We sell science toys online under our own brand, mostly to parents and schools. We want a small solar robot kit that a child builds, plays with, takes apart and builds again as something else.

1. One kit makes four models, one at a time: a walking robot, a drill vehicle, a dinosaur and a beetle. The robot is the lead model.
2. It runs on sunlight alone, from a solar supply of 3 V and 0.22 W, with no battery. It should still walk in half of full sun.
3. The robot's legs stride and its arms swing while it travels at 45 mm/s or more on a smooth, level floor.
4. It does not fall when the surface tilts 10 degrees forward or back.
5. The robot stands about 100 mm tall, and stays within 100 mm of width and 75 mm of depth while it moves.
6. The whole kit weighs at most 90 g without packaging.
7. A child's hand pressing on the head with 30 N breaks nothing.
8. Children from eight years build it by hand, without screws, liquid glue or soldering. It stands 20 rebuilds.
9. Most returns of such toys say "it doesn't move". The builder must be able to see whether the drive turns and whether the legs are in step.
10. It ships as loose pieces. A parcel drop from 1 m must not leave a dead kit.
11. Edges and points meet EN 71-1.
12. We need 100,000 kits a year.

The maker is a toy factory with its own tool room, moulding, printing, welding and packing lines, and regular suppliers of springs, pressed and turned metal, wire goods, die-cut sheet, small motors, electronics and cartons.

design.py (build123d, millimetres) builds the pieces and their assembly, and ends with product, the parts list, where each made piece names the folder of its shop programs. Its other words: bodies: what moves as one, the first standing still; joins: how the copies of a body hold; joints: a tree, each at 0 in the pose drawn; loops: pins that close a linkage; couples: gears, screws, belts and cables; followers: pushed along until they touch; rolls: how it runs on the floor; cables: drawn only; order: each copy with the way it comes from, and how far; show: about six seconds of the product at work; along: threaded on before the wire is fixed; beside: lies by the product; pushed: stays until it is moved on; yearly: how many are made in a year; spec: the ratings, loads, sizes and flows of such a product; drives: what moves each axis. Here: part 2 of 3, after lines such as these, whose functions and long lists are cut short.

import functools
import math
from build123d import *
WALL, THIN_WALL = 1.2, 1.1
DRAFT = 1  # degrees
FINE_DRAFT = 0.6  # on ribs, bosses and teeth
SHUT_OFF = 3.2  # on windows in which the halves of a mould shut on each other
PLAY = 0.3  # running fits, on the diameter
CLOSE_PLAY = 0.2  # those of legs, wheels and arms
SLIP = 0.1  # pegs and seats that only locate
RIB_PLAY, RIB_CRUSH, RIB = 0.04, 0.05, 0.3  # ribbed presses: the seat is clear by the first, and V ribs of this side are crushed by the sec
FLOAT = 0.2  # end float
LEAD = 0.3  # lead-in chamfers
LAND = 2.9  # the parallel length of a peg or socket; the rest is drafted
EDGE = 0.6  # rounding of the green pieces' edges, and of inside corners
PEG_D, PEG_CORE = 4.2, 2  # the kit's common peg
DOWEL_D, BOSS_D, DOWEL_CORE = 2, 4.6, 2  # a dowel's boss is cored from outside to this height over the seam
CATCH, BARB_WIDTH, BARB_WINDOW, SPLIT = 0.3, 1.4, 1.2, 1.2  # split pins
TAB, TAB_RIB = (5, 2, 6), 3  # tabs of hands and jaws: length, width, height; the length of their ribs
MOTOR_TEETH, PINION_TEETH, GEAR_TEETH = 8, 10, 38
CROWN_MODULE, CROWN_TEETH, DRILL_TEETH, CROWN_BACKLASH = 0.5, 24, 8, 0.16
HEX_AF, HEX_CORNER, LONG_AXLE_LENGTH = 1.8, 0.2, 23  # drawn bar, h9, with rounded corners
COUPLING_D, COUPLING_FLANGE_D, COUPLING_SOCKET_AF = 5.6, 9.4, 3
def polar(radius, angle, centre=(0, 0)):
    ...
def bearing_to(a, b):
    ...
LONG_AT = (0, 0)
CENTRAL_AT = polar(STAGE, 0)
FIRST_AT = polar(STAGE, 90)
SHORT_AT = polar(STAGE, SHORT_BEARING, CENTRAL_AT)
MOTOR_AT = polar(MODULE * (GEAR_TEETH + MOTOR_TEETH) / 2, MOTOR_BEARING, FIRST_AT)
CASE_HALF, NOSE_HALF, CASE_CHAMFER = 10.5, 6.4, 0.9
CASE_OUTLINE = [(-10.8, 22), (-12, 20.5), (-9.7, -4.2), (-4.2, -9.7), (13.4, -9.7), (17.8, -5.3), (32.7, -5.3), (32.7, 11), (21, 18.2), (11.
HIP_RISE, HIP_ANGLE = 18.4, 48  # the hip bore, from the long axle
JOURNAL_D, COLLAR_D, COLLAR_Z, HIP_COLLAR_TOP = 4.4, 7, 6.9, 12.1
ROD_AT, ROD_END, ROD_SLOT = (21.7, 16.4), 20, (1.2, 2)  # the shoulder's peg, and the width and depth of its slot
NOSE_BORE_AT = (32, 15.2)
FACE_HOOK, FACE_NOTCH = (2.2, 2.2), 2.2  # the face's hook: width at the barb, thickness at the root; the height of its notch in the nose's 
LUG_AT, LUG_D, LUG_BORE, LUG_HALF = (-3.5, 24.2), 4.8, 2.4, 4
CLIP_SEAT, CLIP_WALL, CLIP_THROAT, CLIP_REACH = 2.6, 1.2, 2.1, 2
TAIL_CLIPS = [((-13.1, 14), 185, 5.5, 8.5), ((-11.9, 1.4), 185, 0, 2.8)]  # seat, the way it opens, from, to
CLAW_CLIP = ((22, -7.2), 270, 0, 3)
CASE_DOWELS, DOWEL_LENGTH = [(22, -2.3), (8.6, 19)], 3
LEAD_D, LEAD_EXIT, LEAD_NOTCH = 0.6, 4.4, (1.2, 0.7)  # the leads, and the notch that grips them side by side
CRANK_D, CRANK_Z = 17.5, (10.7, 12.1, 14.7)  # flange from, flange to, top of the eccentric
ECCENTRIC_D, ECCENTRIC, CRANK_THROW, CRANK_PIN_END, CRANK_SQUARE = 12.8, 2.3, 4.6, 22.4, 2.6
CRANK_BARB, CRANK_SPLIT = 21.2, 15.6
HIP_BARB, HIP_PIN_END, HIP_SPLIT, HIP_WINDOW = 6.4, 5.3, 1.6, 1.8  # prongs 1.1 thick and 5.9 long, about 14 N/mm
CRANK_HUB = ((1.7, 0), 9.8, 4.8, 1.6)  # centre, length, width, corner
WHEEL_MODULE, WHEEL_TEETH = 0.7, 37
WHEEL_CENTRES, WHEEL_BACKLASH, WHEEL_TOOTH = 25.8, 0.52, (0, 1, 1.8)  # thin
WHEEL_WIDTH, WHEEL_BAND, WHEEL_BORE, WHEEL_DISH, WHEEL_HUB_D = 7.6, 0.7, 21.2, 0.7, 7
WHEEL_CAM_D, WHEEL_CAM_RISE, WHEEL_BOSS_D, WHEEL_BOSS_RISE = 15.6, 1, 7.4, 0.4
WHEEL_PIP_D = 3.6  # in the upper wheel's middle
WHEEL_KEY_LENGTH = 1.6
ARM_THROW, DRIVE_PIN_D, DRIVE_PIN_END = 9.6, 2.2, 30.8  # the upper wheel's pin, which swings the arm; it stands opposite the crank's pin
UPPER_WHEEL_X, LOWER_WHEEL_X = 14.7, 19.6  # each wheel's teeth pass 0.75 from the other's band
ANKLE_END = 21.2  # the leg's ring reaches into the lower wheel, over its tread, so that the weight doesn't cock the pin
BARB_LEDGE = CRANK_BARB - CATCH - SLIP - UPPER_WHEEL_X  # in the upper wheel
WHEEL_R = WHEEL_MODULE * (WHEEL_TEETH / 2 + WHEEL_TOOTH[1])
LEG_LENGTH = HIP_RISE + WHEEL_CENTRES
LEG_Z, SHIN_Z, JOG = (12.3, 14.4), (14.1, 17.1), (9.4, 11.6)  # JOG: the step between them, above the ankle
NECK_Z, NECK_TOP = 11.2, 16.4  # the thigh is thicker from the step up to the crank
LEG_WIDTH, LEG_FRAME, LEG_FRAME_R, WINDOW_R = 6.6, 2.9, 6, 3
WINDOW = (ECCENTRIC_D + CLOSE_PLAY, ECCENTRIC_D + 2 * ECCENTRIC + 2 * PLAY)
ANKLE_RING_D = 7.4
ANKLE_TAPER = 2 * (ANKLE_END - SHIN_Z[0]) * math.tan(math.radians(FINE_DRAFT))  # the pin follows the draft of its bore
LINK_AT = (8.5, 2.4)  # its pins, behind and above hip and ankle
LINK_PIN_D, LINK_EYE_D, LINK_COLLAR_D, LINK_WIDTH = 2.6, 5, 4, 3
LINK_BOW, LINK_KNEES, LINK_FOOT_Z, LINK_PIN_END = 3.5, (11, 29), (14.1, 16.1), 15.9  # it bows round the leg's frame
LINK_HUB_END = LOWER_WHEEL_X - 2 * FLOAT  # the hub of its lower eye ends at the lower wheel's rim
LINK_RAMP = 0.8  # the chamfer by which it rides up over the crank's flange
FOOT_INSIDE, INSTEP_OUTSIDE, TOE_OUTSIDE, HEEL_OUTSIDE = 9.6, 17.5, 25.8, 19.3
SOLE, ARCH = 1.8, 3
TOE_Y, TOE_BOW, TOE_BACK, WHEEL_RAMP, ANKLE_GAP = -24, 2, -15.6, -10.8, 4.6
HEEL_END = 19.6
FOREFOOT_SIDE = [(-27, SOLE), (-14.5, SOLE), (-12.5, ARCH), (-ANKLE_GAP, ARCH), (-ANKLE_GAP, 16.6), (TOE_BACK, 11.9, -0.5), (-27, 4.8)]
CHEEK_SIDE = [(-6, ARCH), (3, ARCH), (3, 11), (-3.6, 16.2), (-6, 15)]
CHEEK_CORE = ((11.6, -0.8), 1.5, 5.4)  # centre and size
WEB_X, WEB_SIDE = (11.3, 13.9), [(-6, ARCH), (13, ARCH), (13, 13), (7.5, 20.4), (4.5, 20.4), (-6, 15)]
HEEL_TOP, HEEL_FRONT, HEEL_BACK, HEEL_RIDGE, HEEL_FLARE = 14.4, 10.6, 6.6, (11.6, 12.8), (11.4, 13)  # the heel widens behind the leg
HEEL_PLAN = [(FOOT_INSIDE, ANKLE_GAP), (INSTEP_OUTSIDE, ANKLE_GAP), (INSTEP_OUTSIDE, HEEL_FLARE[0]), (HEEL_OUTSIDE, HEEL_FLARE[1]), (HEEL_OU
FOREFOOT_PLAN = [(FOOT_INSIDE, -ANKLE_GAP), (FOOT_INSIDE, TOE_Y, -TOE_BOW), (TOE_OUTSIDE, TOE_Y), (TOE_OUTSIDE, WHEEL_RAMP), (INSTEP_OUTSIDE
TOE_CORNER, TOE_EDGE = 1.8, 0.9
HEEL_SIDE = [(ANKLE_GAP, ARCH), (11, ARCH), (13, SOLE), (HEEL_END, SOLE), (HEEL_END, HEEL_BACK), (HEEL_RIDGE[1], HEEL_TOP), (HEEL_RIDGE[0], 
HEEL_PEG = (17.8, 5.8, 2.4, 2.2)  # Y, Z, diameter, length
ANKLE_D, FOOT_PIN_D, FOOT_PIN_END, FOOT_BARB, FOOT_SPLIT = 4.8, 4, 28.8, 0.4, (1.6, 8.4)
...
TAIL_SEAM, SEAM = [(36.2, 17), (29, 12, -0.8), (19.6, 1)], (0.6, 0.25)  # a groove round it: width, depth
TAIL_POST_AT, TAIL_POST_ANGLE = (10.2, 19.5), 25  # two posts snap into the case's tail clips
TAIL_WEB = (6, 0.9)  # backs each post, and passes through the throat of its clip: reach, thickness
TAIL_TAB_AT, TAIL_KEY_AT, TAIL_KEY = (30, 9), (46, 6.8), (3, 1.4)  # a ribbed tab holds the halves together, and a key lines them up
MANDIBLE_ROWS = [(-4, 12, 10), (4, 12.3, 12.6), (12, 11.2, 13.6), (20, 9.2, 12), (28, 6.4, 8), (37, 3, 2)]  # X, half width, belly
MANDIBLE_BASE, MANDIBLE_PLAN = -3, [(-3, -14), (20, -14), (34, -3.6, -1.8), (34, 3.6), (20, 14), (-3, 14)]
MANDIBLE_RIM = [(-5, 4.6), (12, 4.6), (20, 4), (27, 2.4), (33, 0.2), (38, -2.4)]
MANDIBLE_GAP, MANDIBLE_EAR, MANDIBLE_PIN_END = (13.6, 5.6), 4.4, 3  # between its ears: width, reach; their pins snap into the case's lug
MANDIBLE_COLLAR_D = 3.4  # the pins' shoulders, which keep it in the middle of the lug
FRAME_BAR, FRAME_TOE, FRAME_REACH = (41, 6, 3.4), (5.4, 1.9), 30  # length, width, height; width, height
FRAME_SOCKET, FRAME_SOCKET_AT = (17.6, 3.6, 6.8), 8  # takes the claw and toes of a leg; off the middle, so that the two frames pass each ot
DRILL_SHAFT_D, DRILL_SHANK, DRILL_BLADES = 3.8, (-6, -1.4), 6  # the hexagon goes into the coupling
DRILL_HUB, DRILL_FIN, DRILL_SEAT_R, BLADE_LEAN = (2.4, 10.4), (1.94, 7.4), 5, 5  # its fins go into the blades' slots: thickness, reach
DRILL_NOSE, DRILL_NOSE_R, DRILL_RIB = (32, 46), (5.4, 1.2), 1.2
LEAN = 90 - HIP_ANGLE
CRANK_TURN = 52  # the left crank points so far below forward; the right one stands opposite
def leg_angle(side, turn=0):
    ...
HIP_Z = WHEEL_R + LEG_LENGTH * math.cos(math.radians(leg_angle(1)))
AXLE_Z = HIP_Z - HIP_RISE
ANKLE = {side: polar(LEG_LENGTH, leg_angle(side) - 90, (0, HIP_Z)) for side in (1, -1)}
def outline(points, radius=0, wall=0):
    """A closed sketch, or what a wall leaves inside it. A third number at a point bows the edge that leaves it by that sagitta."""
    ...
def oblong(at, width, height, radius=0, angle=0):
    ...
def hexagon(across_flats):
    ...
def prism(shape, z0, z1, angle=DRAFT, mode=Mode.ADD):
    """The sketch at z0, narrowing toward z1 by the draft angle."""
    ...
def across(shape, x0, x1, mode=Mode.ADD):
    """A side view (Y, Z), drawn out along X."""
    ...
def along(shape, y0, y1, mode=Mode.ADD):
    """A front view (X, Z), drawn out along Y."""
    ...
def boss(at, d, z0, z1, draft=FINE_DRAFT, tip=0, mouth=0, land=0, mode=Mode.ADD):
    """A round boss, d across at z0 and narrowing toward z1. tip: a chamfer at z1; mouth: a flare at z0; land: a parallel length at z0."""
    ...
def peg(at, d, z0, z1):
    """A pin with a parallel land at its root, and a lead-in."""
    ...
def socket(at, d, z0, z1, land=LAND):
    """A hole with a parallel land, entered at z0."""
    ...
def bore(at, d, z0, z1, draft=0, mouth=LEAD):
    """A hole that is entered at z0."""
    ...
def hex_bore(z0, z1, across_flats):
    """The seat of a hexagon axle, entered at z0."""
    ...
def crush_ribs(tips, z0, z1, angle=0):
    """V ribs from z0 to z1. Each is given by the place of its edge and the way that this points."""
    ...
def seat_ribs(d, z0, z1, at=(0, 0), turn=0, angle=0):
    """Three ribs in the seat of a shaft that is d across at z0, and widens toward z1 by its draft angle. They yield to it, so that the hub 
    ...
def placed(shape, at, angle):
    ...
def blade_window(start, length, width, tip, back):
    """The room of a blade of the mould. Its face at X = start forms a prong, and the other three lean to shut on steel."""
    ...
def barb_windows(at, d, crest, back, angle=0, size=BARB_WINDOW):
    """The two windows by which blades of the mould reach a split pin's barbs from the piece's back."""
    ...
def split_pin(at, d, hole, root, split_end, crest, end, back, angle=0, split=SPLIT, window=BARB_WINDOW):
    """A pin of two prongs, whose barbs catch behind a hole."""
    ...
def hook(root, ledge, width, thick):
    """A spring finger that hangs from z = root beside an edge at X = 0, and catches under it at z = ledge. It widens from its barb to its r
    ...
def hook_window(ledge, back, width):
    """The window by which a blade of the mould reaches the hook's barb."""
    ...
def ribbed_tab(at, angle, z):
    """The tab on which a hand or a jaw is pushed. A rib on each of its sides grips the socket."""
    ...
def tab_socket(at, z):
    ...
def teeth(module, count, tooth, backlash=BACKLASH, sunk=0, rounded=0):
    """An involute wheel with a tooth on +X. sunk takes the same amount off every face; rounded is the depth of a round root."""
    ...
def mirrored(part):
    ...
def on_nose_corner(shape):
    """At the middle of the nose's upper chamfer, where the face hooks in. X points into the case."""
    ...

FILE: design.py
# ---------------------------------------------------------------- cranks, wheels, legs and feet

def make_crank():
    """Eccentric and pin lie toward +X. The axle bottoms in the blind hexagon, which leaves each flange its float."""
    flange, cam, top = CRANK_Z
    pin_at, cam_at = (CRANK_THROW, 0), (ECCENTRIC, 0)
    with BuildPart() as crank:
        boss((0, 0), CRANK_D, flange, cam, draft=0)
        boss((0, 0), JOURNAL_D, flange, COLLAR_Z, draft=0, tip=LEAD)
        boss(cam_at, ECCENTRIC_D, cam, top, draft=0, tip=LEAD)
        bore(cam_at, ECCENTRIC_D - 2 * WALL, top, cam, DRAFT, 0)
        prism(oblong(*CRANK_HUB), cam, top)
        split_pin(pin_at, PEG_D, PEG_D + SLIP, top, CRANK_SPLIT, CRANK_BARB, CRANK_PIN_END, flange, 90)
        prism(oblong((0, 0), CRANK_SQUARE, CRANK_SQUARE), top, LONG_AXLE_LENGTH / 2 + THIN_WALL, 0, Mode.SUBTRACT)
        hex_bore(COLLAR_Z, LONG_AXLE_LENGTH / 2, HEX_AF + RIB_PLAY)
        seat_ribs(HEX_AF, LONG_AXLE_LENGTH / 2, COLLAR_Z + 2 * LEAD)
    return crank.part


@functools.cache
def wheel_rim():
    """Two rows of teeth with a band between them, and the dished web. The inner face is z = 0."""
    row = (WHEEL_WIDTH - WHEEL_BAND) / 2
    full, drafted = (teeth(WHEEL_MODULE, WHEEL_TEETH, WHEEL_TOOTH, WHEEL_BACKLASH, sunk) for sunk in (0, row * math.tan(math.radians(FINE_DRAFT))))
    with BuildPart() as wheel:
        loft([drafted, *[Plane.XY.offset(z) * full for z in (row, row + WHEEL_BAND)], Plane.XY.offset(WHEEL_WIDTH) * drafted], ruled=True)
        boss((0, 0), 2 * WHEEL_R - 1, row + 0.05, row + WHEEL_BAND - 0.05, draft=0)
        bore((0, 0), WHEEL_BORE, 0, WHEEL_WIDTH - WHEEL_DISH - WALL, DRAFT, 0)
        bore((0, 0), WHEEL_BORE - 0.4, WHEEL_WIDTH, WHEEL_WIDTH - WHEEL_DISH, 20, 0)
    return wheel.part


def make_upper_wheel():
    web, pin_at = WHEEL_WIDTH - WHEEL_DISH, (CRANK_THROW, 0)
    with BuildPart() as wheel:
        add(wheel_rim())
        boss((ECCENTRIC, 0), WHEEL_CAM_D, web, WHEEL_WIDTH + WHEEL_CAM_RISE, 5)
        bore((ECCENTRIC, 0), WHEEL_CAM_D - 2 * WALL, WHEEL_WIDTH + WHEEL_CAM_RISE, web, 5, 0)
        boss(pin_at, WHEEL_BOSS_D, web - WALL, 0)
        boss(pin_at, WHEEL_BOSS_D, web, WHEEL_WIDTH + WHEEL_BOSS_RISE)
        boss((0, 0), WHEEL_PIP_D, web, WHEEL_WIDTH)
        boss((-ARM_THROW, 0), DRIVE_PIN_D + 2 * EDGE, web, WHEEL_WIDTH + EDGE, 25)
        boss((-ARM_THROW, 0), DRIVE_PIN_D, web, DRIVE_PIN_END - UPPER_WHEEL_X, tip=LEAD)
        prism(oblong((0.2, 0), CRANK_SQUARE + 1, CRANK_SQUARE + 0.6, 0.5), web - WALL, 0, FINE_DRAFT)
        prism(oblong((0, 0), CRANK_SQUARE - CLOSE_PLAY, CRANK_SQUARE - CLOSE_PLAY, 0.3), 0, -WHEEL_KEY_LENGTH, 0)  # drives in the crank's square
        boss((0, 0), CRANK_SQUARE - PLAY, -WHEEL_KEY_LENGTH, -WHEEL_KEY_LENGTH - LEAD, 45)
        socket(pin_at, PEG_D + SLIP, 0, WHEEL_WIDTH)
        bore(pin_at, PEG_D + SLIP + 2 * (CATCH + FLOAT), WHEEL_WIDTH + WHEEL_BOSS_RISE, BARB_LEDGE, mouth=0)
    return wheel.part


def make_lower_wheel():
    web, hub = WHEEL_WIDTH - WHEEL_DISH, ANKLE_END + FLOAT - LOWER_WHEEL_X
    with BuildPart() as wheel:
        add(wheel_rim())
        boss((0, 0), WHEEL_HUB_D + 0.2, web - WALL, hub)
        boss((0, 0), WHEEL_HUB_D + 0.6, web, WHEEL_WIDTH)
        bore((0, 0), FOOT_PIN_D + CLOSE_PLAY, hub, WHEEL_WIDTH, mouth=0.5)
    return wheel.part


def make_leg_plate():
    """The hip is the origin, and the ankle lies toward -Y."""
    ankle, window_at = (0, -LEG_LENGTH), (0, -HIP_RISE)
    jog = [height - LEG_LENGTH for height in JOG]
    with BuildSketch() as thigh:
        Circle(LEG_WIDTH / 2)
        add(oblong((0, jog[0] / 2), LEG_WIDTH, -jog[0]))
        add(oblong(window_at, WINDOW[0] + 2 * LEG_FRAME, WINDOW[1] + 2 * LEG_FRAME, LEG_FRAME_R))
        add(oblong(window_at, *WINDOW, WINDOW_R), mode=Mode.SUBTRACT)
    with BuildSketch() as shin:
        add(oblong((0, (jog[1] - LEG_LENGTH) / 2), LEG_WIDTH, JOG[1]))
        with Locations(ankle):
            Circle(ANKLE_RING_D / 2)
    with BuildPart() as leg:
        prism(thigh.sketch, *LEG_Z, 0)
        prism(shin.sketch, *SHIN_Z, 0)
        prism(oblong((0, sum(jog) / 2), LEG_WIDTH, jog[1] - jog[0]), LEG_Z[0], SHIN_Z[1], 0)
        prism(oblong((0, (jog[0] + NECK_TOP - LEG_LENGTH) / 2), LEG_WIDTH, NECK_TOP - JOG[0]), LEG_Z[0], NECK_Z)
        boss(ankle, ANKLE_RING_D, SHIN_Z[1], ANKLE_END)
        split_pin((0, 0), JOURNAL_D, JOURNAL_D + CLOSE_PLAY, LEG_Z[0], LEG_Z[0], HIP_BARB, HIP_PIN_END, LEG_Z[1], split=HIP_SPLIT, window=HIP_WINDOW)
        bore(ankle, ANKLE_D + CLOSE_PLAY, SHIN_Z[0], ANKLE_END, FINE_DRAFT)
    return leg.part


def link_jog():
    """The band in which the link steps outward, level with the leg's step."""
    return [height - LINK_AT[1] - LEG_LENGTH for height in JOG]


def make_ankle_link_left():
    """The case's pin is the origin. The shoulder and the lower wheel keep it on its pins."""
    line = [(0, 0), *[(LINK_BOW, -drop) for drop in LINK_KNEES], (0, -LEG_LENGTH)]
    low, high = link_jog()
    with BuildSketch() as side:
        add(outline([(x - LINK_WIDTH / 2, y) for x, y in line] + [(x + LINK_WIDTH / 2, y) for x, y in line[::-1]]))
        with Locations(line[0], line[-1]):
            Circle(LINK_EYE_D / 2)
    (inner, outer), (foot_inner, foot_outer), top, bottom = LEG_Z, LINK_FOOT_Z, LINK_EYE_D, -LEG_LENGTH - LINK_EYE_D
    with BuildPart() as link:
        prism(side.sketch, foot_inner, inner, FINE_DRAFT)
        prism(side.sketch, foot_inner, foot_outer, FINE_DRAFT)
        across(outline([(top, inner), (top, outer), (high, outer), (high - 1, foot_outer), (bottom, foot_outer), (bottom, foot_inner), (low - 1, foot_inner), (low, inner)]), -10, 10, Mode.INTERSECT)
        chamfer(link.edges().group_by(Axis.Z)[0].filter_by(Axis.Y).sort_by(Axis.X)[0], LINK_RAMP)
        boss(line[-1], LINK_EYE_D, foot_inner, LINK_HUB_END)
        bore(line[0], LINK_PIN_D + CLOSE_PLAY, inner, outer)
        bore(line[-1], LINK_PIN_D + CLOSE_PLAY, foot_inner, LINK_HUB_END)
    return link.part


def make_ankle_link_right():
    return mirrored(make_ankle_link_left())


def make_roller():
    with BuildPart() as roller:
        Cylinder(ROLLER_D / 2, ROLLER_WIDTH)
        fillet(roller.edges().filter_by(GeomType.CIRCLE), 0.4)
        for side in (1, -1):
            boss((0, 0), ROLLER_PIN_D, 0, side * ROLLER_LENGTH / 2, draft=0, tip=0.2)
    return roller.part


def roller_slot(x, y):
    """It narrows toward the top."""
    front = ROLLER_D / 2 + PLAY + SLIP
    rear = TOE_SLOT_REAR if y < 0 else front
    with BuildPart() as slot:
        prism(oblong((x, y + (rear - front) / 2), ROLLER_SLOT, front + rear), SOLE - FLOAT, WHEEL_R + ARCH, SHUT_OFF)
    return slot.part


def roller_cross(x, y):
    """The cross over the roller's pin, which reaches down to the fingers' lips. Its ends lean."""
    lip, bridge, top, lean = ROLLER_LIP[1], ROLLER_BRIDGE[1], WHEEL_R + ARCH, math.tan(math.radians(SHUT_OFF))
    end, half = ROLLER_LENGTH / 2 + SLIP, (ROLLER_PIN_D + PLAY) / 2
    arm = [*[(ROLLER_FINGER + (z - SOLE) * lean, z) for z in (lip, bridge)], (end, bridge), (end + (top - bridge) * lean, top)]
    with BuildPart() as cross:
        prism(oblong((x, y), 2 * ROLLER_LENGTH, 2 * half), bridge, top, -DRAFT)
        prism(oblong((x, y), 2 * ROLLER_LENGTH, 2 * half), lip, bridge, 0)
        along(outline([(x + u, z) for u, z in arm] + [(x - u, z) for u, z in arm[::-1]]), y - 2 * half, y + 2 * half, Mode.INTERSECT)
    return cross.part


def roller_seat(x, y, lift, room):
    """Two bridges bear on the pin's ends. Toward the ankle two spring fingers hold it from below, and a rib stops the roller before they are overbent."""
    way, r, end = -math.copysign(1, y), (ROLLER_PIN_D + PLAY) / 2, ROLLER_LENGTH / 2 + FLOAT
    (reach, lip), near, far, width = ROLLER_LIP, ROLLER_BRIDGE[0], r + WALL, 2 * (end + THIN_WALL)
    back = r + THIN_WALL
    with BuildPart() as seat:
        prism(oblong((x, y + way * (near - far) / 2), width, near + far), HEEL_TOP, SOLE, FINE_DRAFT)
        prism(oblong((x, y), 2 * end, 2 * r), 0, (ROLLER_D + ROLLER_PIN_D) / 2 + lift, 0, Mode.SUBTRACT)
        fingers = [(r, HEEL_TOP), (r, lip), (r - reach, lip), (r - reach, lip - FLOAT), (r, SOLE), (back - SLIP, SOLE), (back, HEEL_TOP)]
        with BuildPart():
            across(outline([(y + way * a, z) for a, z in fingers]), x - end, x + end)
            prism(oblong((x, y), 2 * ROLLER_FINGER, 4 * back), SOLE, HEEL_TOP, -SHUT_OFF, Mode.INTERSECT)
        prism(oblong((x, y + way * (ROLLER_D / 2 + PLAY + WALL / 2)), width, WALL), HEEL_TOP, ARCH, FINE_DRAFT)
        add(room, mode=Mode.INTERSECT)
    add(seat.part)
    add([roller_slot(x, y), roller_cross(x, y)], mode=Mode.SUBTRACT)


def forefoot(wall=0):
    """The toe cap and instep, or with a wall the room under them."""
    side = outline(FOREFOOT_SIDE if not wall else [(-27, 0), (-ANKLE_GAP, 0), *[(p[0], p[1] - 1.15 * wall, *p[2:]) for p in FOREFOOT_SIDE[-3:]]])
    ramp = [(TOE_BACK - 1.1 * wall, 20), (TOE_BACK - 1.1 * wall, 12), (WHEEL_RAMP - 1.1 * wall, ARCH + 0.6), (0, ARCH + 0.6), (0, 20)]
    with BuildPart() as cap:
        prism(outline(FOREFOOT_PLAN, wall=wall), 0, 18)
        across(side, 0, 30, Mode.INTERSECT)
        if wall == WALL:
            fillet(cap.edges().filter_by(lambda e: e.bounding_box().max.Z > 4 and e.center().Y < -ANKLE_GAP - 2 and abs(e.center().Y - TOE_BACK) > 0.1 and e.center().X < INSTEP_OUTSIDE + 1), EDGE)
        if not wall:
            fillet(cap.edges().filter_by(lambda e: e.center().Y < TOE_Y + 0.6 and abs(e.tangent_at(0.5).Z) > 0.9), TOE_CORNER)
            top = cap.edges().filter_by(lambda e: e.bounding_box().min.Z > 4 and e.center().Y < -ANKLE_GAP - 1 and abs(e.center().Y - TOE_BACK) > 0.1)
            fillet(top.filter_by(lambda e: e.center().Y < TOE_BACK or not FOOT_INSIDE + 1 < e.center().X < TOE_OUTSIDE - 1), TOE_EDGE)
        with BuildPart(mode=Mode.SUBTRACT):
            prism(oblong((INSTEP_OUTSIDE - wall + 10, -10), 20, 30), 0, 20, -DRAFT)
            across(outline(ramp), 0, 40, Mode.INTERSECT)
    return cap.part


def heel(wall=0):
    """The heel, or with a wall the room under it."""
    room = [(ANKLE_GAP, 0), (HEEL_END, 0), (HEEL_END, HEEL_BACK - 1.5 * wall), (HEEL_RIDGE[1] - wall / 2, HEEL_TOP - wall), (HEEL_RIDGE[0], HEEL_TOP - wall), (ANKLE_GAP, HEEL_FRONT - 1.1 * wall)]
    with BuildPart() as block:
        prism(outline(HEEL_PLAN, wall=wall), 0, 18)
        across(outline(room if wall else HEEL_SIDE), 0, 30, Mode.INTERSECT)
        if not wall:
            fillet(block.edges().filter_by(lambda e: e.bounding_box().min.Z > 6 and e.center().X < FOOT_INSIDE + 1), EDGE)
    return block.part


def cheek_room(more=0):
    """The coring behind the ankle's cheek; more lets it reach into the walls."""
    at, width, length = CHEEK_CORE
    with BuildPart() as room:
        prism(oblong(at, width + 2 * more, length + 2 * more), 0, WHEEL_R + ARCH, FINE_DRAFT)
        across(outline([(y, z + more - 1.4 * WALL) for y, z in CHEEK_SIDE[2:]] + [(-6, 0), (3, 0)]), 0, 30, Mode.INTERSECT)
    return room.part


def under_foot_pin():
    """A shallow groove in the web, by which the underside of the pin leaves the mould"""
    return Pos(WEB_X[1] - LEAD, 0) * blade_window(0, FOOT_PIN_END, ANKLE_D + 2 * FLOAT, WHEEL_R, 0)


def under_link_pin():
    """The window in the heel, by which the underside of the link's pin leaves the mould."""
    return Pos(WEB_X[1] - LEAD, LINK_AT[0]) * blade_window(0, LINK_PIN_END - WEB_X[1] + LEAD, LINK_PIN_D + FLOAT, WHEEL_R + LINK_AT[1], HEEL_FRONT - WALL)


def foot_pin():
    """Along X: the ankle, the wheel's journal, and a split end with two barbs, ramped both ways."""
    barb, (split, split_length) = LOWER_WHEEL_X + WHEEL_WIDTH + SLIP, FOOT_SPLIT
    root, step, ankle, r = WEB_X[1] - 1, ANKLE_END, ANKLE_D / 2, FOOT_PIN_D / 2
    with BuildPart() as pin:
        revolve(outline([(root, 0), (root, ankle), (SHIN_Z[0], ankle), (step - LEAD, ankle - ANKLE_TAPER / 2), (step, r), (barb, r), (barb + FOOT_BARB, r + FOOT_BARB), (barb + FOOT_BARB + FLOAT, r + FOOT_BARB), (FOOT_PIN_END, r - 0.3), (FOOT_PIN_END, 0)]), Axis.X)
        for side in (1, -1):
            across(oblong((0, side * (r + 0.5)), 8, 2), barb, FOOT_PIN_END, Mode.SUBTRACT)
        prism(oblong((FOOT_PIN_END, 0), 2 * split_length, split, 0.7), -ankle, ankle, 0, Mode.SUBTRACT)
        prism(oblong(*ANKLE_CORE, 0.6), -ankle, 1, FINE_DRAFT, Mode.SUBTRACT)
    return pin.part


def make_foot_left():
    peg_y, peg_z, peg_d, peg_length = HEEL_PEG
    with BuildPart() as foot:
        add(forefoot())
        add(heel())
        for (x0, x1), side in (((FOOT_INSIDE + 0.02, WEB_X[1] - 1), CHEEK_SIDE), (WEB_X, WEB_SIDE)):
            with BuildPart():
                prism(oblong(((x0 + x1) / 2, 3.5), x1 - x0, 24), 0, 22, DRAFT if side is CHEEK_SIDE else FINE_DRAFT)
                across(outline(side), 0, 30, Mode.INTERSECT)
        add(forefoot(WALL), mode=Mode.SUBTRACT)
        add(heel(WALL), mode=Mode.SUBTRACT)
        add([under_foot_pin(), under_link_pin()], mode=Mode.SUBTRACT)
        with Locations((0, 0, WHEEL_R)):
            add(foot_pin())
        add(cheek_room(), mode=Mode.SUBTRACT)
        with Locations(Plane((FOOT_INSIDE, peg_y, peg_z), z_dir=(1, 0, 0))):
            with Locations((0, 0, 0.3 - peg_length / 2)):
                Cylinder(peg_d / 2, peg_length + 0.6)
        with BuildPart(mode=Mode.PRIVATE) as link_pin:
            peg((0, 0), LINK_PIN_D, WEB_X[1] - 2 * LEAD, LINK_PIN_END)
        add(Pos(0, LINK_AT[0], WHEEL_R + LINK_AT[1]) * Rot(0, 90, 0) * link_pin.part)
        for at, lift, shell in zip(ROLLERS, ROLLER_LIFTS, (forefoot, heel)):
            roller_seat(*at, lift, shell(WALL / 2))
    return foot.part


def make_foot_right():
    with BuildPart() as foot:
        add(make_foot_left())
        mirror(about=Plane.YZ, mode=Mode.REPLACE)
    return foot.part


# ---------------------------------------------------------------- head

def head_body(wall=0):
    """The shell's outer form before rim and crown are cut, or with a wall its room."""
    sections = []
    for z, front, corner_y, corner, widest, back, rear in HEAD_ROWS:
        rear_y, bow = rear - HEAD_REAR_BOW - wall, corner_y - front
        right = [(corner - wall, corner_y + wall * 0.9), (widest - wall, HEAD_WIDEST), (back - wall, rear_y)]
        plan = [right[0], (*right[1], -0.6), (*right[2], -HEAD_REAR_BOW), (-right[2][0], rear_y, -0.6), (-right[1][0], HEAD_WIDEST), (-right[0][0], right[0][1], -bow + wall * 0.1)]
        sections.append(Plane.XY.offset(z) * outline(plan, HEAD_CORNER if not wall else 0.5))
    x, z = HEAD_CREASE[0] - wall * 1.1, HEAD_CREASE[1]
    lean = 12 * math.tan(math.radians(HEAD_FACET))
    with BuildPart() as body:
        loft(sections)
        along(outline([(x + lean, z - 12), (x - lean, z + 12), (lean - x, z + 12), (-x - lean, z - 12)]), -5, 55, Mode.INTERSECT)
    return body.part


def on_facet(side):
    """The plane of an upper side facet: X runs along the head, and the origin is the eye."""
    lean = math.radians(HEAD_FACET)
    x = HEAD_CREASE[0] - (EYE_AT[1] - HEAD_CREASE[1]) * math.tan(lean)
    return Plane((side * x, *EYE_AT), x_dir=(0, side, 0), z_dir=(side * math.cos(lean), 0, math.sin(lean)))


def rim_cores(more=0):
    """The coring of the rims beside the tray; more lets it reach into the walls."""
    with BuildPart() as room:
        for (x, y), width, length, top in RIM_CORES:
            for side in (1, -1):
                prism(oblong((side * x, y), width + 2 * more, length + 2 * more, 0.4), TRAY_FLOOR - WALL, top + more)
    return room.part

def head_hook(side, shape):
    """At the inner end of a face's ledge."""
    return placed(shape, (side * FACE_LEDGE_END, SOCKET_AT[1]), 90 - side * 90)


def head_hook_window(side):
    return head_hook(side, hook_window(SOCKET_Z - FACE_LEDGE[1], TRAY_FLOOR, HEAD_HOOK[0]))


def make_head_shell():
    roof = TRAY_FLOOR - WALL
    tray = oblong((0, PANEL_Y), PANEL[0] + 2 * FLOAT, PANEL[1] + 2 * FLOAT, 0.4)
    with BuildPart() as head:
        add(head_body())
        across(outline([*HEAD_CROWN, (52, -3), (-2, -3)], 1.2), -25, 25, Mode.INTERSECT)
        crown = [edge for face in head.faces() if face.center().Z > HEAD_TOP - 1 and abs(face.normal_at().X) < 0.01 and face.normal_at().Z > 0.5 for edge in face.edges()]
        fillet([edge for edge in crown if crown.count(edge) == 1], EDGE)
        with BuildPart(mode=Mode.SUBTRACT):
            add(head_body(WALL + 0.1))
            split(bisect_by=Plane.XY.offset(roof), keep=Keep.BOTTOM)
        across(outline([*HEAD_RIM, (52, -3), (-2, -3)]), -25, 25, Mode.SUBTRACT)
        # the panel's tray and its windows
        prism(tray, TRAY_FLOOR, 20, -DRAFT, Mode.SUBTRACT)
        for y, width, length in HEAD_WINDOWS:
            prism(oblong((0, y), width, length, 0.4), roof, TRAY_FLOOR, 0, Mode.SUBTRACT)
        add(rim_cores(), mode=Mode.SUBTRACT)
        # the nick over the snout
        with BuildPart(mode=Mode.SUBTRACT):
            across(outline(NICK_SIDE), -10, 10)
            along(outline(NICK_FRONT), 0, 10, Mode.INTERSECT)
        for side in (1, -1):
            # eye seat, and the groove under it
            with BuildSketch(on_facet(side).offset(0.5)):
                RegularPolygon(EYE_R + 0.5, 5, rotation=90)
            extrude(amount=-0.5 - EYE_DEPTH, taper=45, mode=Mode.SUBTRACT)
            along(outline([(side * x, z) for x, z in GROOVE]), EYE_AT[0] - GROOVE_WIDTH / 2, EYE_AT[0] + GROOVE_WIDTH / 2, Mode.SUBTRACT)
            # sockets and hooks for the face; the other posts take the ball post and the dinosaur's neck
            at = (side * SOCKET_AT[0], SOCKET_AT[1])
            boss(at, FACE_PEG_D + SLIP + 2 * WALL, roof, SOCKET_Z)
            for (x, y), width, length, edge in HEAD_RIBS:
                prism(oblong((side * x, y), width, length), roof, edge, FINE_DRAFT)
            socket(at, FACE_PEG_D + SLIP, SOCKET_Z, SOCKET_Z + FACE_PEG_LENGTH + WALL)
            add(head_hook_window(side), mode=Mode.SUBTRACT)
            add(head_hook(side, hook(roof, SOCKET_Z - FACE_LEDGE[1], *HEAD_HOOK)))
            prism(oblong((side * BALL_JAW[0], BALL_JAW[1]), WALL, BALL_JAW[2]), roof, BALL_JAW[3], FINE_DRAFT)
        across(oblong((BALL_JAW[1], BALL_JAW[3]), *BALL_SEAT), -BALL_JAW[0] - WALL, BALL_JAW[0] + WALL, Mode.SUBTRACT)
        prism(oblong((0, LEAD_CLIP[0]), LEAD_CLIP[1], WALL), roof, roof - LEAD_CLIP[2], FINE_DRAFT)
        prism(oblong((0, LEAD_CLIP[0]), LEAD_NOTCH[0], 2 * WALL), roof - LEAD_CLIP[2], roof, 0, Mode.SUBTRACT)
    return head.part


def make_solar_panel():
    """Bought: cells on a board under a dome of resin, with two solder joints beneath."""
    with BuildPart() as panel:
        prism(oblong((0, 0), *PANEL[:2], 0.5), 0, PANEL[2], 0)
        loft([Plane.XY.offset(PANEL[2] + PANEL_DOME * rise) * oblong((0, 0), PANEL[0] - edge, PANEL[1] - edge, 0.5 + edge / 3) for rise, edge in ((0, 0), (0.65, 2.4), (1, 7))])
        for side in (1, -1):
            boss((side * SOLDER_AT[0], SOLDER_AT[1] - PANEL_Y), SOLDER_D, 0, -SOLDER_HIGH, 15)
    return panel.part


def make_foam_pad():
    with BuildPart() as pad:
        extrude(oblong((0, 0), *PAD[:2], PAD_CORNER), PAD[2])
    return pad.part


# ---------------------------------------------------------------- face, jaws, shoulders, arms and hands

def in_side_view(at):
    """A place of the gearbox, as Y and Z of the robot."""
    return polar(math.hypot(*at), bearing_to(LONG_AT, at) + LEAN, (0, AXLE_Z))


def on_jaw(at):
    return polar(math.hypot(*at), bearing_to((0, 0), at) + JAW_TILT, JAW_AT)


def on_head(at):
    return polar(math.hypot(*at), bearing_to((0, 0), at) + HEAD_TILT, HEAD_AT[1:])


FACE_SHELF = Pos(*on_head((SOCKET_AT[1], SOCKET_Z))) * Rot(0, 0, HEAD_TILT)


def face_hook(shape):
    return placed(on_nose_corner(shape), (0, AXLE_Z), LEAN)


def face_hook_window():
    return face_hook(hook_window(FACE_NOTCH, FACE_HALF, FACE_HOOK[0]))


def face_rib(x, top, corner):
    """Its foot follows that edge of the case, whose draft leaves it 0.1 of play."""
    (xa, ya), (xb, yb) = (in_side_view(at) for at in CASE_OUTLINE[corner:corner + 2])
    sides = (x - WALL / 2, x + WALL / 2)
    return outline([*[(u, ya + (u - xa) * (yb - ya) / (xb - xa) - SLIP) for u in sides], *[(u, top) for u in sides[::-1]]])


def mask_edge(z):
    """The X of the mask's rear edge, which leans for draft."""
    return FACE_BACK - (FACE_HALF - WALL - z) * math.tan(math.radians(SHUT_OFF))


def face_back():
    """All that lies before the mask's rear edge."""
    low, high = -FACE_HALF, 2 * FACE_HALF
    return outline([(2 * FACE_NOSE, low), (mask_edge(low), low), (mask_edge(high), high), (2 * FACE_NOSE, high)])


def mask(wall=0):
    """The V front with its round cheek and narrow chin, or with a wall the room behind them, which is open above and below."""
    side, (chin, top, _, (cheek, _), (shelf, jowl), (tip, point)) = FACE_HALF - wall, FACE_FRONT
    with BuildSketch() as plan:
        add(outline([(FACE_NOSE + wall, 0, FACE_BOW), (FACE_CHEEK + 0.7 * wall, side), (4, side), (4, 0)]))
        fillet(plan.vertices().filter_by(lambda v: v.Y > 1 and v.X < 0), CHEEK_R - wall)
    low, high = chin[0] - 2 * wall, top[0] + 2 * wall
    with BuildPart() as body:
        along(plan.sketch, low - 1, high + 1)
        across(outline([(cheek + wall, side + 1), (shelf + wall, 0), (high + 1, 0), (high + 1, side + 1)]), -20, 20, Mode.INTERSECT)
        under = body.faces().sort_by(Axis.Y)[0]
        fillet(under.edges().filter_by(lambda e: e.center().Z > 1 and e.center().X < 3.9), CHEEK_EDGE - wall)
        with BuildPart():
            along(plan.sketch, low - 1, high)
            across(outline([(low, 0), (shelf + 3, 0), (shelf + 3, jowl + 0.7 - wall), (tip - 2 * wall, point - 1.5 * wall)]), -20, 20, Mode.INTERSECT)
        across(outline([(low - 1, 0), (high, 0), (high + FACE_FRONT[2][0] - top[0], FACE_HALF), (low - 1, FACE_HALF)]), -20, 20, Mode.INTERSECT)
    return body.part


def face_half(dowel):
    inside, rod, jaw = FACE_HALF - WALL, in_side_view(ROD_AT), on_jaw(JAW_SOCKET)
    with BuildPart() as stud:
        peg((0, 0), FACE_PEG_D, -FLOAT, FACE_PEG_LENGTH)
    with BuildPart() as face:
        add(mask())
        add(mask(WALL), mode=Mode.SUBTRACT)
        along(face_back(), 60, 90, Mode.INTERSECT)
        prism(outline([*FACE_SIDE, *[on_head(at) for at in FACE_CREST]], 0.6), inside, FACE_HALF, 0)
        for rib in FACE_RIBS:
            prism(face_rib(*rib), inside, FACE_RIB_END, FINE_DRAFT)
        add(face_hook_window(), mode=Mode.SUBTRACT)
        add(face_hook(hook(inside, FACE_NOTCH, *FACE_HOOK)))
        prism(FACE_SHELF * oblong((0, -FACE_LEDGE[1] / 2), *FACE_LEDGE), inside + 0.1, FACE_LEDGE_END, FINE_DRAFT)
        add(FACE_SHELF * Pos(0, 0, SOCKET_AT[0]) * Rot(-90, 0, 0) * stud.part)
        prism(oblong(jaw, JAW_BOSS[0] - WALL, JAW_BOSS[1] - WALL, EDGE, JAW_TILT), FACE_HALF, JAW_SOCKET_Z)
        ribbed_tab(jaw, JAW_TILT, JAW_SOCKET_Z)
        boss(in_side_view(NOSE_BORE_AT), FACE_POST_D, inside, NOSE_HALF)
        peg(in_side_view(NOSE_BORE_AT), DOWEL_D, NOSE_HALF, NOSE_HALF - DOWEL_LENGTH)
        socket(rod, PEG_D + SLIP, inside, FACE_HALF)
        boss(FACE_DOWEL_AT, DOWEL_D + 2 * WALL, inside, 0)
        bore(FACE_DOWEL_AT, DOWEL_D, FACE_HALF, DOWEL_CORE if dowel else FACE_DOWEL_CORE, FINE_DRAFT, 0)
        peg(FACE_DOWEL_AT, DOWEL_D, 0, -DOWEL_LENGTH) if dowel else socket(FACE_DOWEL_AT, DOWEL_D + SLIP, 0, FACE_DOWEL_CORE - WALL)
    return face.part


def make_face_left():
    return face_half(dowel=False)


def make_face_right():
    return mirrored(face_half(dowel=True))


def jaw_room(plan, more=0):
    """One of the jaw's two hollows; more lets it reach into the walls."""
    with BuildPart() as room:
        prism(outline(JAW_SIDE, wall=THIN_WALL - more), JAW_TIP, JAW_OUTSIDE, FINE_DRAFT)
        along(outline(plan, wall=-more), -10, 10, Mode.INTERSECT)
    return room.part


def jaw_half():
    """Its ring is the origin, and its chin lies toward -X."""
    with BuildSketch() as plan:
        add(outline([*JAW_INNER_LINE, *JAW_OUTER_LINE]))
        fillet(plan.vertices().filter_by(lambda v: v.X < JAW_INNER_LINE[-1][0] and v.Y > JAW_RIM), JAW_BEND)
    with BuildPart() as jaw:
        prism(outline(JAW_SIDE, 1), JAW_TIP, JAW_OUTSIDE + 1, FINE_DRAFT)
        along(plan.sketch, -10, 10, Mode.INTERSECT)
        cheek = jaw.faces().sort_by(Axis.Z)[-1]
        fillet(cheek.edges().filter_by(lambda e: e.center().X > JAW_INNER_LINE[-1][0]), EDGE)
        for hollow in JAW_ROOMS:
            add(jaw_room(hollow), mode=Mode.SUBTRACT)
        prism(oblong(JAW_SOCKET, *JAW_BOSS), JAW_OUTSIDE - WALL, JAW_SOCKET_Z, FINE_DRAFT)
        tab_socket(JAW_SOCKET, JAW_SOCKET_Z)
        boss((0, 0), JAW_RING_D, JAW_OUTSIDE - WALL, JAW_RIM)
        boss((0, 0), JAW_RING_D, JAW_OUTSIDE, JAW_RING_END, tip=LEAD)
        bore((0, 0), PEG_D + PLAY, JAW_RING_END, JAW_RIM, FINE_DRAFT)
    return jaw.part


def make_jaw_left():
    """The tail, cranked outward, works the jaw in the dinosaur."""
    with BuildPart() as jaw:
        add(jaw_half())
        with BuildPart():
            prism(outline(JAW_TAIL_SIDE, 1), JAW_RIM, JAW_TAIL_TOP[0][1], FINE_DRAFT)
            along(outline([*JAW_TAIL_UNDERSIDE, *JAW_TAIL_TOP]), -10, 10, Mode.INTERSECT)
        bore(JAW_TAIL_AT, JAW_TAIL_BORE, JAW_TAIL_TOP[0][1], JAW_RIM, DRAFT, 0)
    return jaw.part


def make_jaw_right():
    """Its ring is open to the rear."""
    with BuildPart() as jaw:
        add(jaw_half())
        prism(oblong((JAW_RING_D / 2, 0), JAW_RING_D, JAW_FORK), JAW_RIM, JAW_RING_END, -FINE_DRAFT, Mode.SUBTRACT)
    return mirrored(jaw.part)


def shoulder_hook(shape):
    """At the face's rear edge."""
    return placed(shape, SHOULDER_HOOK_AT, 180)


def shoulder_hook_window():
    return shoulder_hook(hook_window(FACE_HALF - WALL, SHOULDER_Z[1], SHOULDER_HOOK[0]))


def arm_barb_windows():
    return barb_windows(SHOULDER_AT, PEG_D, ARM_BARB, WELL_FLOOR - WALL)


def arm_well(more=0):
    """Round the arm's hub, and out through the shoulder's underside."""
    with BuildSketch() as well:
        with Locations(SHOULDER_AT):
            Circle((ARM_HUB_D + 2 * FLOAT) / 2 + more)
            Rectangle(WELL_MOUTH + 2 * more, ARM_HUB_D, align=(Align.CENTER, Align.MAX))
    return well.sketch


def make_shoulder_left():
    inner, outer = SHOULDER_Z
    rod = in_side_view(ROD_AT)
    with BuildPart() as shoulder:
        prism(outline(SHOULDER_OUTLINE, 1.8), inner, outer)
        fillet(shoulder.edges().group_by(Axis.Z)[-1], EDGE)
        prism(outline(SHOULDER_OUTLINE, 0.8, WALL), inner, outer - WALL, mode=Mode.SUBTRACT)
        with BuildPart():
            boss(rod, PEG_D + 2 * WALL + 0.2, outer - WALL, inner)
            prism(arm_well(WALL), outer - WALL, WELL_FLOOR - WALL, FINE_DRAFT)
            prism(outline(SHOULDER_OUTLINE, 1.2, WALL / 2), inner, outer, mode=Mode.INTERSECT)
        boss(rod, PEG_D + 2 * THIN_WALL - LEAD, inner, FACE_HALF)
        bore(rod, PEG_D + SLIP, FACE_HALF, ROD_END + FLOAT, FINE_DRAFT)
        seat_ribs(PEG_D - ROD_TAPER, ROD_END + FLOAT, FACE_HALF + 2 * LEAD, rod, LEAN, FINE_DRAFT)
        bore(rod, PEG_D - WALL, outer, ROD_END + FLOAT + WALL, FINE_DRAFT, 0)
        # a key that lies in the peg's slot and keeps the shoulder from turning
        prism(oblong(rod, PEG_D + LEAD, ROD_SLOT[0] - SLIP, 0, LEAN), ROD_END + FLOAT, ROD_END - ROD_SLOT[1] + FLOAT)
        add(shoulder_hook_window(), mode=Mode.SUBTRACT)
        add(shoulder_hook(hook(outer - WALL, FACE_HALF - WALL, *SHOULDER_HOOK)))
        prism(arm_well(), WELL_FLOOR, outer, -FINE_DRAFT, Mode.SUBTRACT)
        split_pin(SHOULDER_AT, PEG_D, PEG_D + CLOSE_PLAY - ARM_TAPER, WELL_FLOOR, WELL_FLOOR + LAND, ARM_BARB, ARM_PIN_END, WELL_FLOOR - WALL)
    return shoulder.part


def make_shoulder_right():
    return mirrored(make_shoulder_left())


def arm_dome(wall=0):
    with BuildPart() as dome:
        prism(outline(ARM_OUTLINE, ARM_CORNER - wall, wall), ARM_RIM, ARM_CROWN + 1, 3)
        with Locations((*ARM_CROWN_AT, ARM_CROWN - ARM_CROWN_R)):
            Sphere(ARM_CROWN_R - wall, rotation=(90, 0, 0), mode=Mode.INTERSECT)
        if not wall:
            fillet(dome.faces().filter_by(GeomType.SPHERE).edges(), 1)
    return dome.part


def groove_outline(width, start, end):
    """A strip along the groove, round at its upper end."""
    with BuildSketch() as strip:
        with Locations(Rot(0, 0, GROOVE_ANGLE + 180) * Pos(start + width / 2, GROOVE_OFFSET)):
            Circle(width / 2)
            Rectangle(end - start - width / 2, width, align=(Align.MIN, Align.CENTER))
    return strip.sketch


def forearm_body(shape, wall, angle=2):
    """The sketch, from the rim up to the forearm's outer face, or to a wall under it."""
    start, end, low = FOREARM_SLOPE
    with BuildPart() as shell:
        prism(shape, ARM_RIM, FOREARM_TOP - wall, angle)
        along(outline([(start + wall / 3, FOREARM_TOP - wall), (end + wall / 3, low - wall), (-20, low - wall), (-20, 40), (start + wall / 3, 40)]), -40, 0, Mode.SUBTRACT)
    return shell.part


def arm_groove(more=0):
    """It is open at the claw's end; more lets it reach into the walls."""
    return forearm_body(groove_outline(GROOVE_D + 2 * more, GROOVE_ENDS[0] - more, GROOVE_ENDS[1] + 1), THIN_WALL - more, FINE_DRAFT)


def forearm_room(more=0):
    return forearm_body(outline(FOREARM_ROOM, 0.6, -more), WALL - more)


def spur_outline():
    line = bearing_to(SPUR_ROOT, SPUR_AT)
    return [polar(width / 2, line + turn, at) for at, width, turn in ((SPUR_ROOT, SPUR_WIDTH[0], 90), (SPUR_ROOT, SPUR_WIDTH[0], -90), (SPUR_AT, SPUR_WIDTH[1], -90), (SPUR_AT, SPUR_WIDTH[1], 90))]


def make_arm_left():
    """The shoulder's pin is the origin, and the front lies toward -X."""
    with BuildPart() as arm:
        with BuildSketch(mode=Mode.PRIVATE) as forearm:
            add(outline(FOREARM_OUTLINE, 0.8))
            add(groove_outline(GROOVE_D + 2 * THIN_WALL, sum(GROOVE_ENDS) / 2, GROOVE_ENDS[1]))
        add(forearm_body(forearm.sketch, 0, DRAFT))
        outer = [edge for face in arm.faces() if face.normal_at().Z > 0.5 for edge in face.edges()]
        fillet([edge for edge in outer if outer.count(edge) == 1], EDGE / 2)
        add([forearm_room(), arm_groove()], mode=Mode.SUBTRACT)
        add(arm_dome())
        with BuildPart() as spur:
            prism(outline(spur_outline()), *SPUR_Z)
            fillet(spur.edges().group_by(Axis.Z)[-1], EDGE / 2)
        add(arm_dome(WALL), mode=Mode.SUBTRACT)
        boss(SPUR_AT, SPUR_BOSS[0], SPUR_Z[0], SPUR_BOSS[1])
        boss(SPUR_AT, SPUR_BOSS[0], SPUR_Z[0], SPUR_BOSS[2])
        boss(SPUR_AT, SPUR_PIN[0], SPUR_BOSS[2], SPUR_PIN[1], tip=LEAD)
        bore(SPUR_AT, PEG_CORE, SPUR_BOSS[1], SPUR_Z[1] - 1.5, FINE_DRAFT, 0)
        with BuildPart():
            boss((0, 0), ARM_RECESS_D + 2 * THIN_WALL, ARM_CROWN, ARM_RECESS_Z - WALL)
            boss((0, 0), ARM_HUB_D + SLIP + 0.05, ARM_RECESS_Z, ARM_RIM)
            add(arm_dome(WALL / 2), mode=Mode.INTERSECT)
        boss((0, 0), ARM_HUB_D, ARM_RIM, ARM_HUB_END, tip=FLOAT)
        bore((0, 0), ARM_RECESS_D, ARM_CROWN + 1, ARM_RECESS_Z, 3, 0)
        socket((0, 0), PEG_D + CLOSE_PLAY, ARM_HUB_END, ARM_RECESS_Z)
        for at in TOES:
            prism(oblong(at, *TOE_SIZE[:2], 0.5), ARM_RIM, ARM_RIM + TOE_SIZE[2])
        ribbed_tab(HAND_TAB_AT, HAND_ANGLE, FOREARM_TOP)
    return arm.part


def make_arm_right():
    return mirrored(make_arm_left())


def blade(wall=0):
    sections = []
    for z, butt, heel_half, widest, tip, tip_half in HAND_ROWS:
        half = [(butt + wall, heel_half - wall), (HAND_WIDEST, widest - wall), (tip - wall, tip_half - wall)]
        sections.append(Plane.XY.offset(z) * outline([(x, -y) for x, y in half] + half[::-1], 0 if wall else EDGE))
    with BuildPart() as body:
        loft(sections, ruled=True)
    return body.part


def hand_room(more=0):
    """The hollow of the butt, and the coring of the tip."""
    base, roof, (at, length, width, top) = HAND_ROWS[0][0] - 1, HAND_ROWS[-1][0] - WALL + more, HAND_TIP_CORE
    with BuildPart() as room:
        add(blade(THIN_WALL - more))
        along(outline([(-1, base), (HAND_HOLLOW + more, base), (HAND_HOLLOW + more - 0.3, roof), (-1, roof)]), -8, 8, Mode.INTERSECT)
        prism(oblong(at, length + 2 * more, width + 2 * more, 0.5), FOREARM_TOP, top + more)
    return room.part


def make_hand():
    """A drill blade. Its butt is X = 0, and its ridge lies outward."""
    base, ridge, end, (step, step_z) = HAND_ROWS[0][0] - 1, HAND_ROWS[-1][0], HAND_RIM[-1][0], HAND_STEP
    with BuildPart() as hand:
        add(blade())
        add(hand_room(), mode=Mode.SUBTRACT)
        along(outline([*HAND_RIM, (end, base), (-1, base)]), -8, 8, Mode.SUBTRACT)
        along(outline([(step, ridge + 1), (step + 0.2, step_z), (end, step_z - WALL), (end, ridge + 1)]), -8, 8, Mode.SUBTRACT)
        prism(oblong((HAND_SLOT[0], 0), *HAND_SLOT[1:]), ridge - 2 * WALL, ridge, -DRAFT, Mode.SUBTRACT)
        across(hand_notch(), -1, 2, Mode.SUBTRACT)
        tab_socket((HAND_SOCKET, 0), FOREARM_TOP)
    return hand.part


def hand_notch():
    width, top = HAND_NOTCH
    return outline([(-width / 2 - 0.1, HAND_ROWS[0][0] - 1), (width / 2 + 0.1, HAND_ROWS[0][0] - 1), (width / 2, top), (-width / 2, top)], 1)


# ---------------------------------------------------------------- pieces of the dinosaur, the beetle and the drill

def tail_body(wall=0):
    """One half of the tail before its front is cut, or with a wall its room."""
    sections = []
    for k, (x, belly, half) in enumerate(TAIL_ROWS):
        (xa, ya, _), (xb, yb, _) = TAIL_ROWS[max(k - 1, 0)], TAIL_ROWS[min(k + 1, len(TAIL_ROWS) - 1)]
        keel, side, flank = belly + wall * math.hypot(1, (yb - ya) / (xb - xa)), half - wall, belly + TAIL_ROUND * half + wall / 2
        with BuildSketch(Plane.YZ.offset(x)) as section:
            with BuildLine():
                TangentArc((flank, side), (keel, 0), tangent=(-1, 0))
                Polyline((keel, 0), (40, 0), (40, side), (flank, side))
            make_face()
        sections.append(section.sketch)
    start, end = TAIL_ROWS[0][0] + 0.5 - wall, TAIL_TOP[0][0]
    with BuildPart() as body:
        loft(sections)
        prism(outline([(start, -3), (end, -3), *TAIL_TOP, (start, TAIL_TOP[-1][1])], wall=wall), 0, 12, SHUT_OFF, Mode.INTERSECT)
        if wall:
            prism(oblong((0, 15), 2 * (TAIL_SOLID + WALL - wall), 50), 0, 12, DRAFT, Mode.INTERSECT)
    return body.part


def tail_mouth():
    """The open front, which lies against the gearbox."""
    with BuildPart() as mouth:
        prism(outline([*TAIL_FRONT, (TAIL_FRONT[-1][0], 40), (TAIL_FRONT[0][0], 40)]), 0, 12, -SHUT_OFF)
        boss(*TAIL_NOTCH, 0, 12, -SHUT_OFF)
    return mouth.part


def tail_half(male):
    spacing = math.dist(TAIL_CLIPS[0][0], TAIL_CLIPS[1][0])
    (width, depth), (top, knee, keel), rim = SEAM, TAIL_SEAM, LEAD if male else 2 * WALL
    with BuildPart() as seam:
        prism(outline([top, knee, keel, (keel[0] + 1.4 * width, keel[1], -knee[2]), (knee[0] + width, knee[1] - width / 2), (top[0] + width, top[1] - width / 2)]), 3, 12, 0)
        add(tail_body(depth), mode=Mode.SUBTRACT)
    with BuildPart() as tail:
        add(tail_body())
        add([tail_body(WALL), seam.part, tail_mouth()], mode=Mode.SUBTRACT)
        with BuildPart():
            for at in (TAIL_POST_AT, polar(spacing, TAIL_POST_ANGLE, TAIL_POST_AT)):
                boss(at, CLIP_SEAT - SLIP, CASE_HALF, 0)
                prism(placed(oblong((TAIL_WEB[0] / 2, 0), *TAIL_WEB), at, TAIL_POST_ANGLE - 90), 0, CASE_HALF, -FINE_DRAFT)
            for at, (length, thick, *_) in ((TAIL_TAB_AT, TAB), (TAIL_KEY_AT, TAIL_KEY)):
                prism(oblong(at, length + rim, thick + rim), 0, CASE_HALF, -FINE_DRAFT)
            add(tail_body(WALL / 2), mode=Mode.INTERSECT)
        if male:
            with BuildPart(mode=Mode.PRIVATE) as tab:
                ribbed_tab((0, 0), 0, 0)
            add(Pos(*TAIL_TAB_AT) * Rot(0, 180, 0) * tab.part)
            prism(oblong(TAIL_KEY_AT, *TAIL_KEY), 0, -DOWEL_LENGTH, SHUT_OFF)
        else:
            tab_socket(TAIL_TAB_AT, 0)
            prism(oblong(TAIL_KEY_AT, *[size + SLIP for size in TAIL_KEY]), 0, DOWEL_LENGTH + WALL, SHUT_OFF, Mode.SUBTRACT)
    return tail.part


def make_tail_left():
    return tail_half(male=False)


def make_tail_right():
    return mirrored(tail_half(male=True))


def mandible_body(wall=0):
    """The scoop before its rim is cut, or with a wall its room."""
    sections = []
    for x, half, belly in MANDIBLE_ROWS:
        with BuildSketch(Plane.YZ.offset(x)) as section:
            with Locations((0, MANDIBLE_BASE)):
                Ellipse(half - wall, belly - MANDIBLE_BASE - 1.1 * wall)
        sections.append(section.sketch)
    with BuildPart() as body:
        loft(sections)
        prism(outline([(x - wall if x < 0 else x, *rest) for x, *rest in MANDIBLE_PLAN], wall=wall), MANDIBLE_BASE, 16, DRAFT, Mode.INTERSECT)
    return body.part


def mandible_gap():
    width, reach = MANDIBLE_GAP
    with BuildPart() as gap:
        prism(oblong((0, 0), 2 * reach, width, 1), MANDIBLE_RIM[0][1], 16, -SHUT_OFF)
    return gap.part


def make_mandible():
    """It lies on its rim."""
    rim, half = MANDIBLE_RIM[0][1], MANDIBLE_GAP[0] / 2
    with BuildPart() as pin:
        boss((0, 0), LUG_BORE - CLOSE_PLAY, half + WALL, MANDIBLE_PIN_END, draft=0, tip=EDGE)
        boss((0, 0), MANDIBLE_COLLAR_D, half + WALL, LUG_HALF + FLOAT, draft=0)
    with BuildPart() as jaw:
        add(mandible_body())
        add(mandible_body(WALL), mode=Mode.SUBTRACT)
        with BuildPart():
            prism(oblong((-WALL, 0), MANDIBLE_EAR + 2 * WALL, 30), rim, 16, -DRAFT)
            add(mandible_body(WALL / 2), mode=Mode.INTERSECT)
        along(outline([*MANDIBLE_RIM, (MANDIBLE_RIM[-1][0], -6), (MANDIBLE_RIM[0][0], -6)]), -15, 15, Mode.SUBTRACT)
        add(mandible_gap(), mode=Mode.SUBTRACT)
        for side in (1, -1):
            add(Pos(0, 0, rim) * Rot(side * 90, 0, 0) * pin.part)
    return jaw.part


def frame_channel(more=0):
    """The hollow of the side bar, beside its socket; more lets it reach into the walls."""
    (length, width, height), start = FRAME_BAR, FRAME_SOCKET_AT - FRAME_SOCKET[0] / 2
    with BuildPart() as room:
        prism(oblong(((start - length / 2) / 2, 0), start + length / 2 - 2 * (WALL - more), width - 2 * (WALL - more), EDGE), 0, height - WALL + more)
    return room.part


def make_foot_frame():
    """It stands on z = 0. Its two toes reach under the dinosaur's body, so that either foot can carry it."""
    (length, width, height), (toe_width, toe_height), (long, wide, high) = FRAME_BAR, FRAME_TOE, FRAME_SOCKET
    with BuildPart() as frame:
        prism(oblong((0, 0), length, width, 1), 0, height)
        chamfer(frame.edges().group_by(Axis.Z)[-1], EDGE)
        for side in (1, -1):
            with BuildPart() as toe:
                prism(oblong((side * (length - toe_width - WALL) / 2, FRAME_REACH / 2 + 1), toe_width, FRAME_REACH - 2, 1), 0, toe_height)
                chamfer(toe.edges().group_by(Axis.Z)[-1], EDGE)
        prism(oblong((FRAME_SOCKET_AT, 0), long + 2 * WALL, width - 2 * SLIP, EDGE), height - EDGE, high, FINE_DRAFT)
        add(frame_channel(), mode=Mode.SUBTRACT)
        prism(oblong((FRAME_SOCKET_AT, 0), long, wide), high, 0, FINE_DRAFT, Mode.SUBTRACT)
        crush_ribs([((FRAME_SOCKET_AT + end * long / 4, side * (wide / 2 - LEAD + SLIP)), -side * 90) for end in (1, -1) for side in (1, -1)], 0, high - LEAD)
    return frame.part


def make_drill_core():
    (butt, collar), (hub, front), (thick, reach), (base, point), (wide, narrow) = DRILL_SHANK, DRILL_HUB, DRILL_FIN, DRILL_NOSE, DRILL_NOSE_R
    with BuildPart() as fin:
        prism(oblong((reach / 2, 0), reach, thick), front, hub, FINE_DRAFT)
    with BuildPart() as rib:
        prism(oblong((wide / 2, 0), wide, DRILL_RIB + 2 * FLOAT), base, point, FINE_DRAFT)
        along(outline([(0, base), (wide, base), (wide - SLIP, base + WALL), (narrow, point - WALL), (0, point - WALL)]), -2, 2, Mode.INTERSECT)
    with BuildPart() as core:
        boss((0, 0), DRILL_SHAFT_D, front, base, draft=0)
        boss((0, 0), DRILL_SHAFT_D + 2 * FLOAT, front, collar)
        prism(hexagon(COUPLING_SOCKET_AF - RIB_PLAY), collar, butt, FINE_DRAFT)
        boss((0, 0), DRILL_SHAFT_D + 2 * FLOAT, base, point, 3.6, tip=EDGE)
        with PolarLocations(0, DRILL_BLADES):
            add([fin.part, rib.part])
    return core.part


# ---------------------------------------------------------------- places

SIDE_VIEW = Location(Plane.YZ)  # X backward, Y up, Z to the robot's left
TURNED = Rot(0, 180, 0)  # the same piece on the right side
GEARBOX = Pos(0, 0, AXLE_Z) * SIDE_VIEW * Rot(0, 0, LEAN)


def meshed(turn, count, at, other_count, other_at):
    """The turn of a wheel that meshes with one which is turned by turn."""
    line = bearing_to(at, other_at)
    return line + 180 + 180 / other_count - (turn - line) * count / other_count


LONG_TURN = 180 + CRANK_TURN - LEAN
CENTRAL_TURN = meshed(LONG_TURN, GEAR_TEETH, LONG_AT, PINION_TEETH, CENTRAL_AT)
SHORT_TURN = meshed(CENTRAL_TURN, PINION_TEETH, CENTRAL_AT, GEAR_TEETH, SHORT_AT)
SECOND_TURN = meshed(CENTRAL_TURN, GEAR_TEETH, CENTRAL_AT, PINION_TEETH, LONG_AT)

FIRST_TURN = meshed(SECOND_TURN, GEAR_TEETH, LONG_AT, PINION_TEETH, FIRST_AT)
MOTOR_TURN = meshed(FIRST_TURN, GEAR_TEETH, FIRST_AT, MOTOR_TEETH, MOTOR_AT)
DRILL_TURN = 90 + 180 / DRILL_TEETH - SHORT_TURN * CROWN_TEETH / DRILL_TEETH
WHEEL_TURN = {side: meshed(180 + side * CRANK_TURN, WHEEL_TEETH, (0, AXLE_Z), WHEEL_TEETH, (side * y, z)) for side, (y, z) in ANKLE.items()}
DRILL = GEARBOX * Pos(0, SHORT_AT[1], 0) * Location(Plane.YZ) * Rot(0, 0, DRILL_TURN)


def in_gearbox(at, z=0, turn=0):
    return GEARBOX * Pos(*at, z) * Rot(0, 0, turn)


def on_side(side, y, z, turn=0, x=0):
    """A piece that serves both sides; on the right it is turned round."""
    return Pos(side * x, y, z) * SIDE_VIEW * (Location() if side > 0 else TURNED) * Rot(0, 0, turn)


def arm_place(angle):
    return SIDE_VIEW * Pos(*SHOULDER_AT) * Rot(0, 0, angle)


def link_place(side):
    return SIDE_VIEW * Pos(LINK_AT[0], HIP_Z + LINK_AT[1]) * Rot(0, 0, leg_angle(side))


def foot_place(side):
    return Pos(0, ANKLE[side][0], ANKLE[side][1] - WHEEL_R)


def hand_place(side, angle):
    return arm_place(angle) * Pos(*HAND_TAB_AT) * Rot(0, 0, HAND_ANGLE) * Rot(0 if side > 0 else 180, 0, 0) * Pos(-HAND_SOCKET, 0, 0)


JAW = SIDE_VIEW * Pos(*JAW_AT) * Rot(0, 0, JAW_TILT)
CLAW = in_gearbox(CLAW_CLIP[0], 0, CLAW_ANGLE)
HEAD = Pos(*HEAD_AT) * Rot(HEAD_TILT, 0, 0)
SIDES = (1, -1)


def blade_place(seat):
    """On the drill core, with its ridge inward and its slot over a fin."""
    slot, ridge = HAND_SLOT[0], HAND_ROWS[-1][0]
    return Rot(0, 0, seat * 360 / DRILL_BLADES) * Pos(DRILL_SEAT_R, 0, sum(DRILL_HUB) / 2) * Rot(0, -90 - BLADE_LEAN, 0) * Pos(-slot, 0, -ridge)
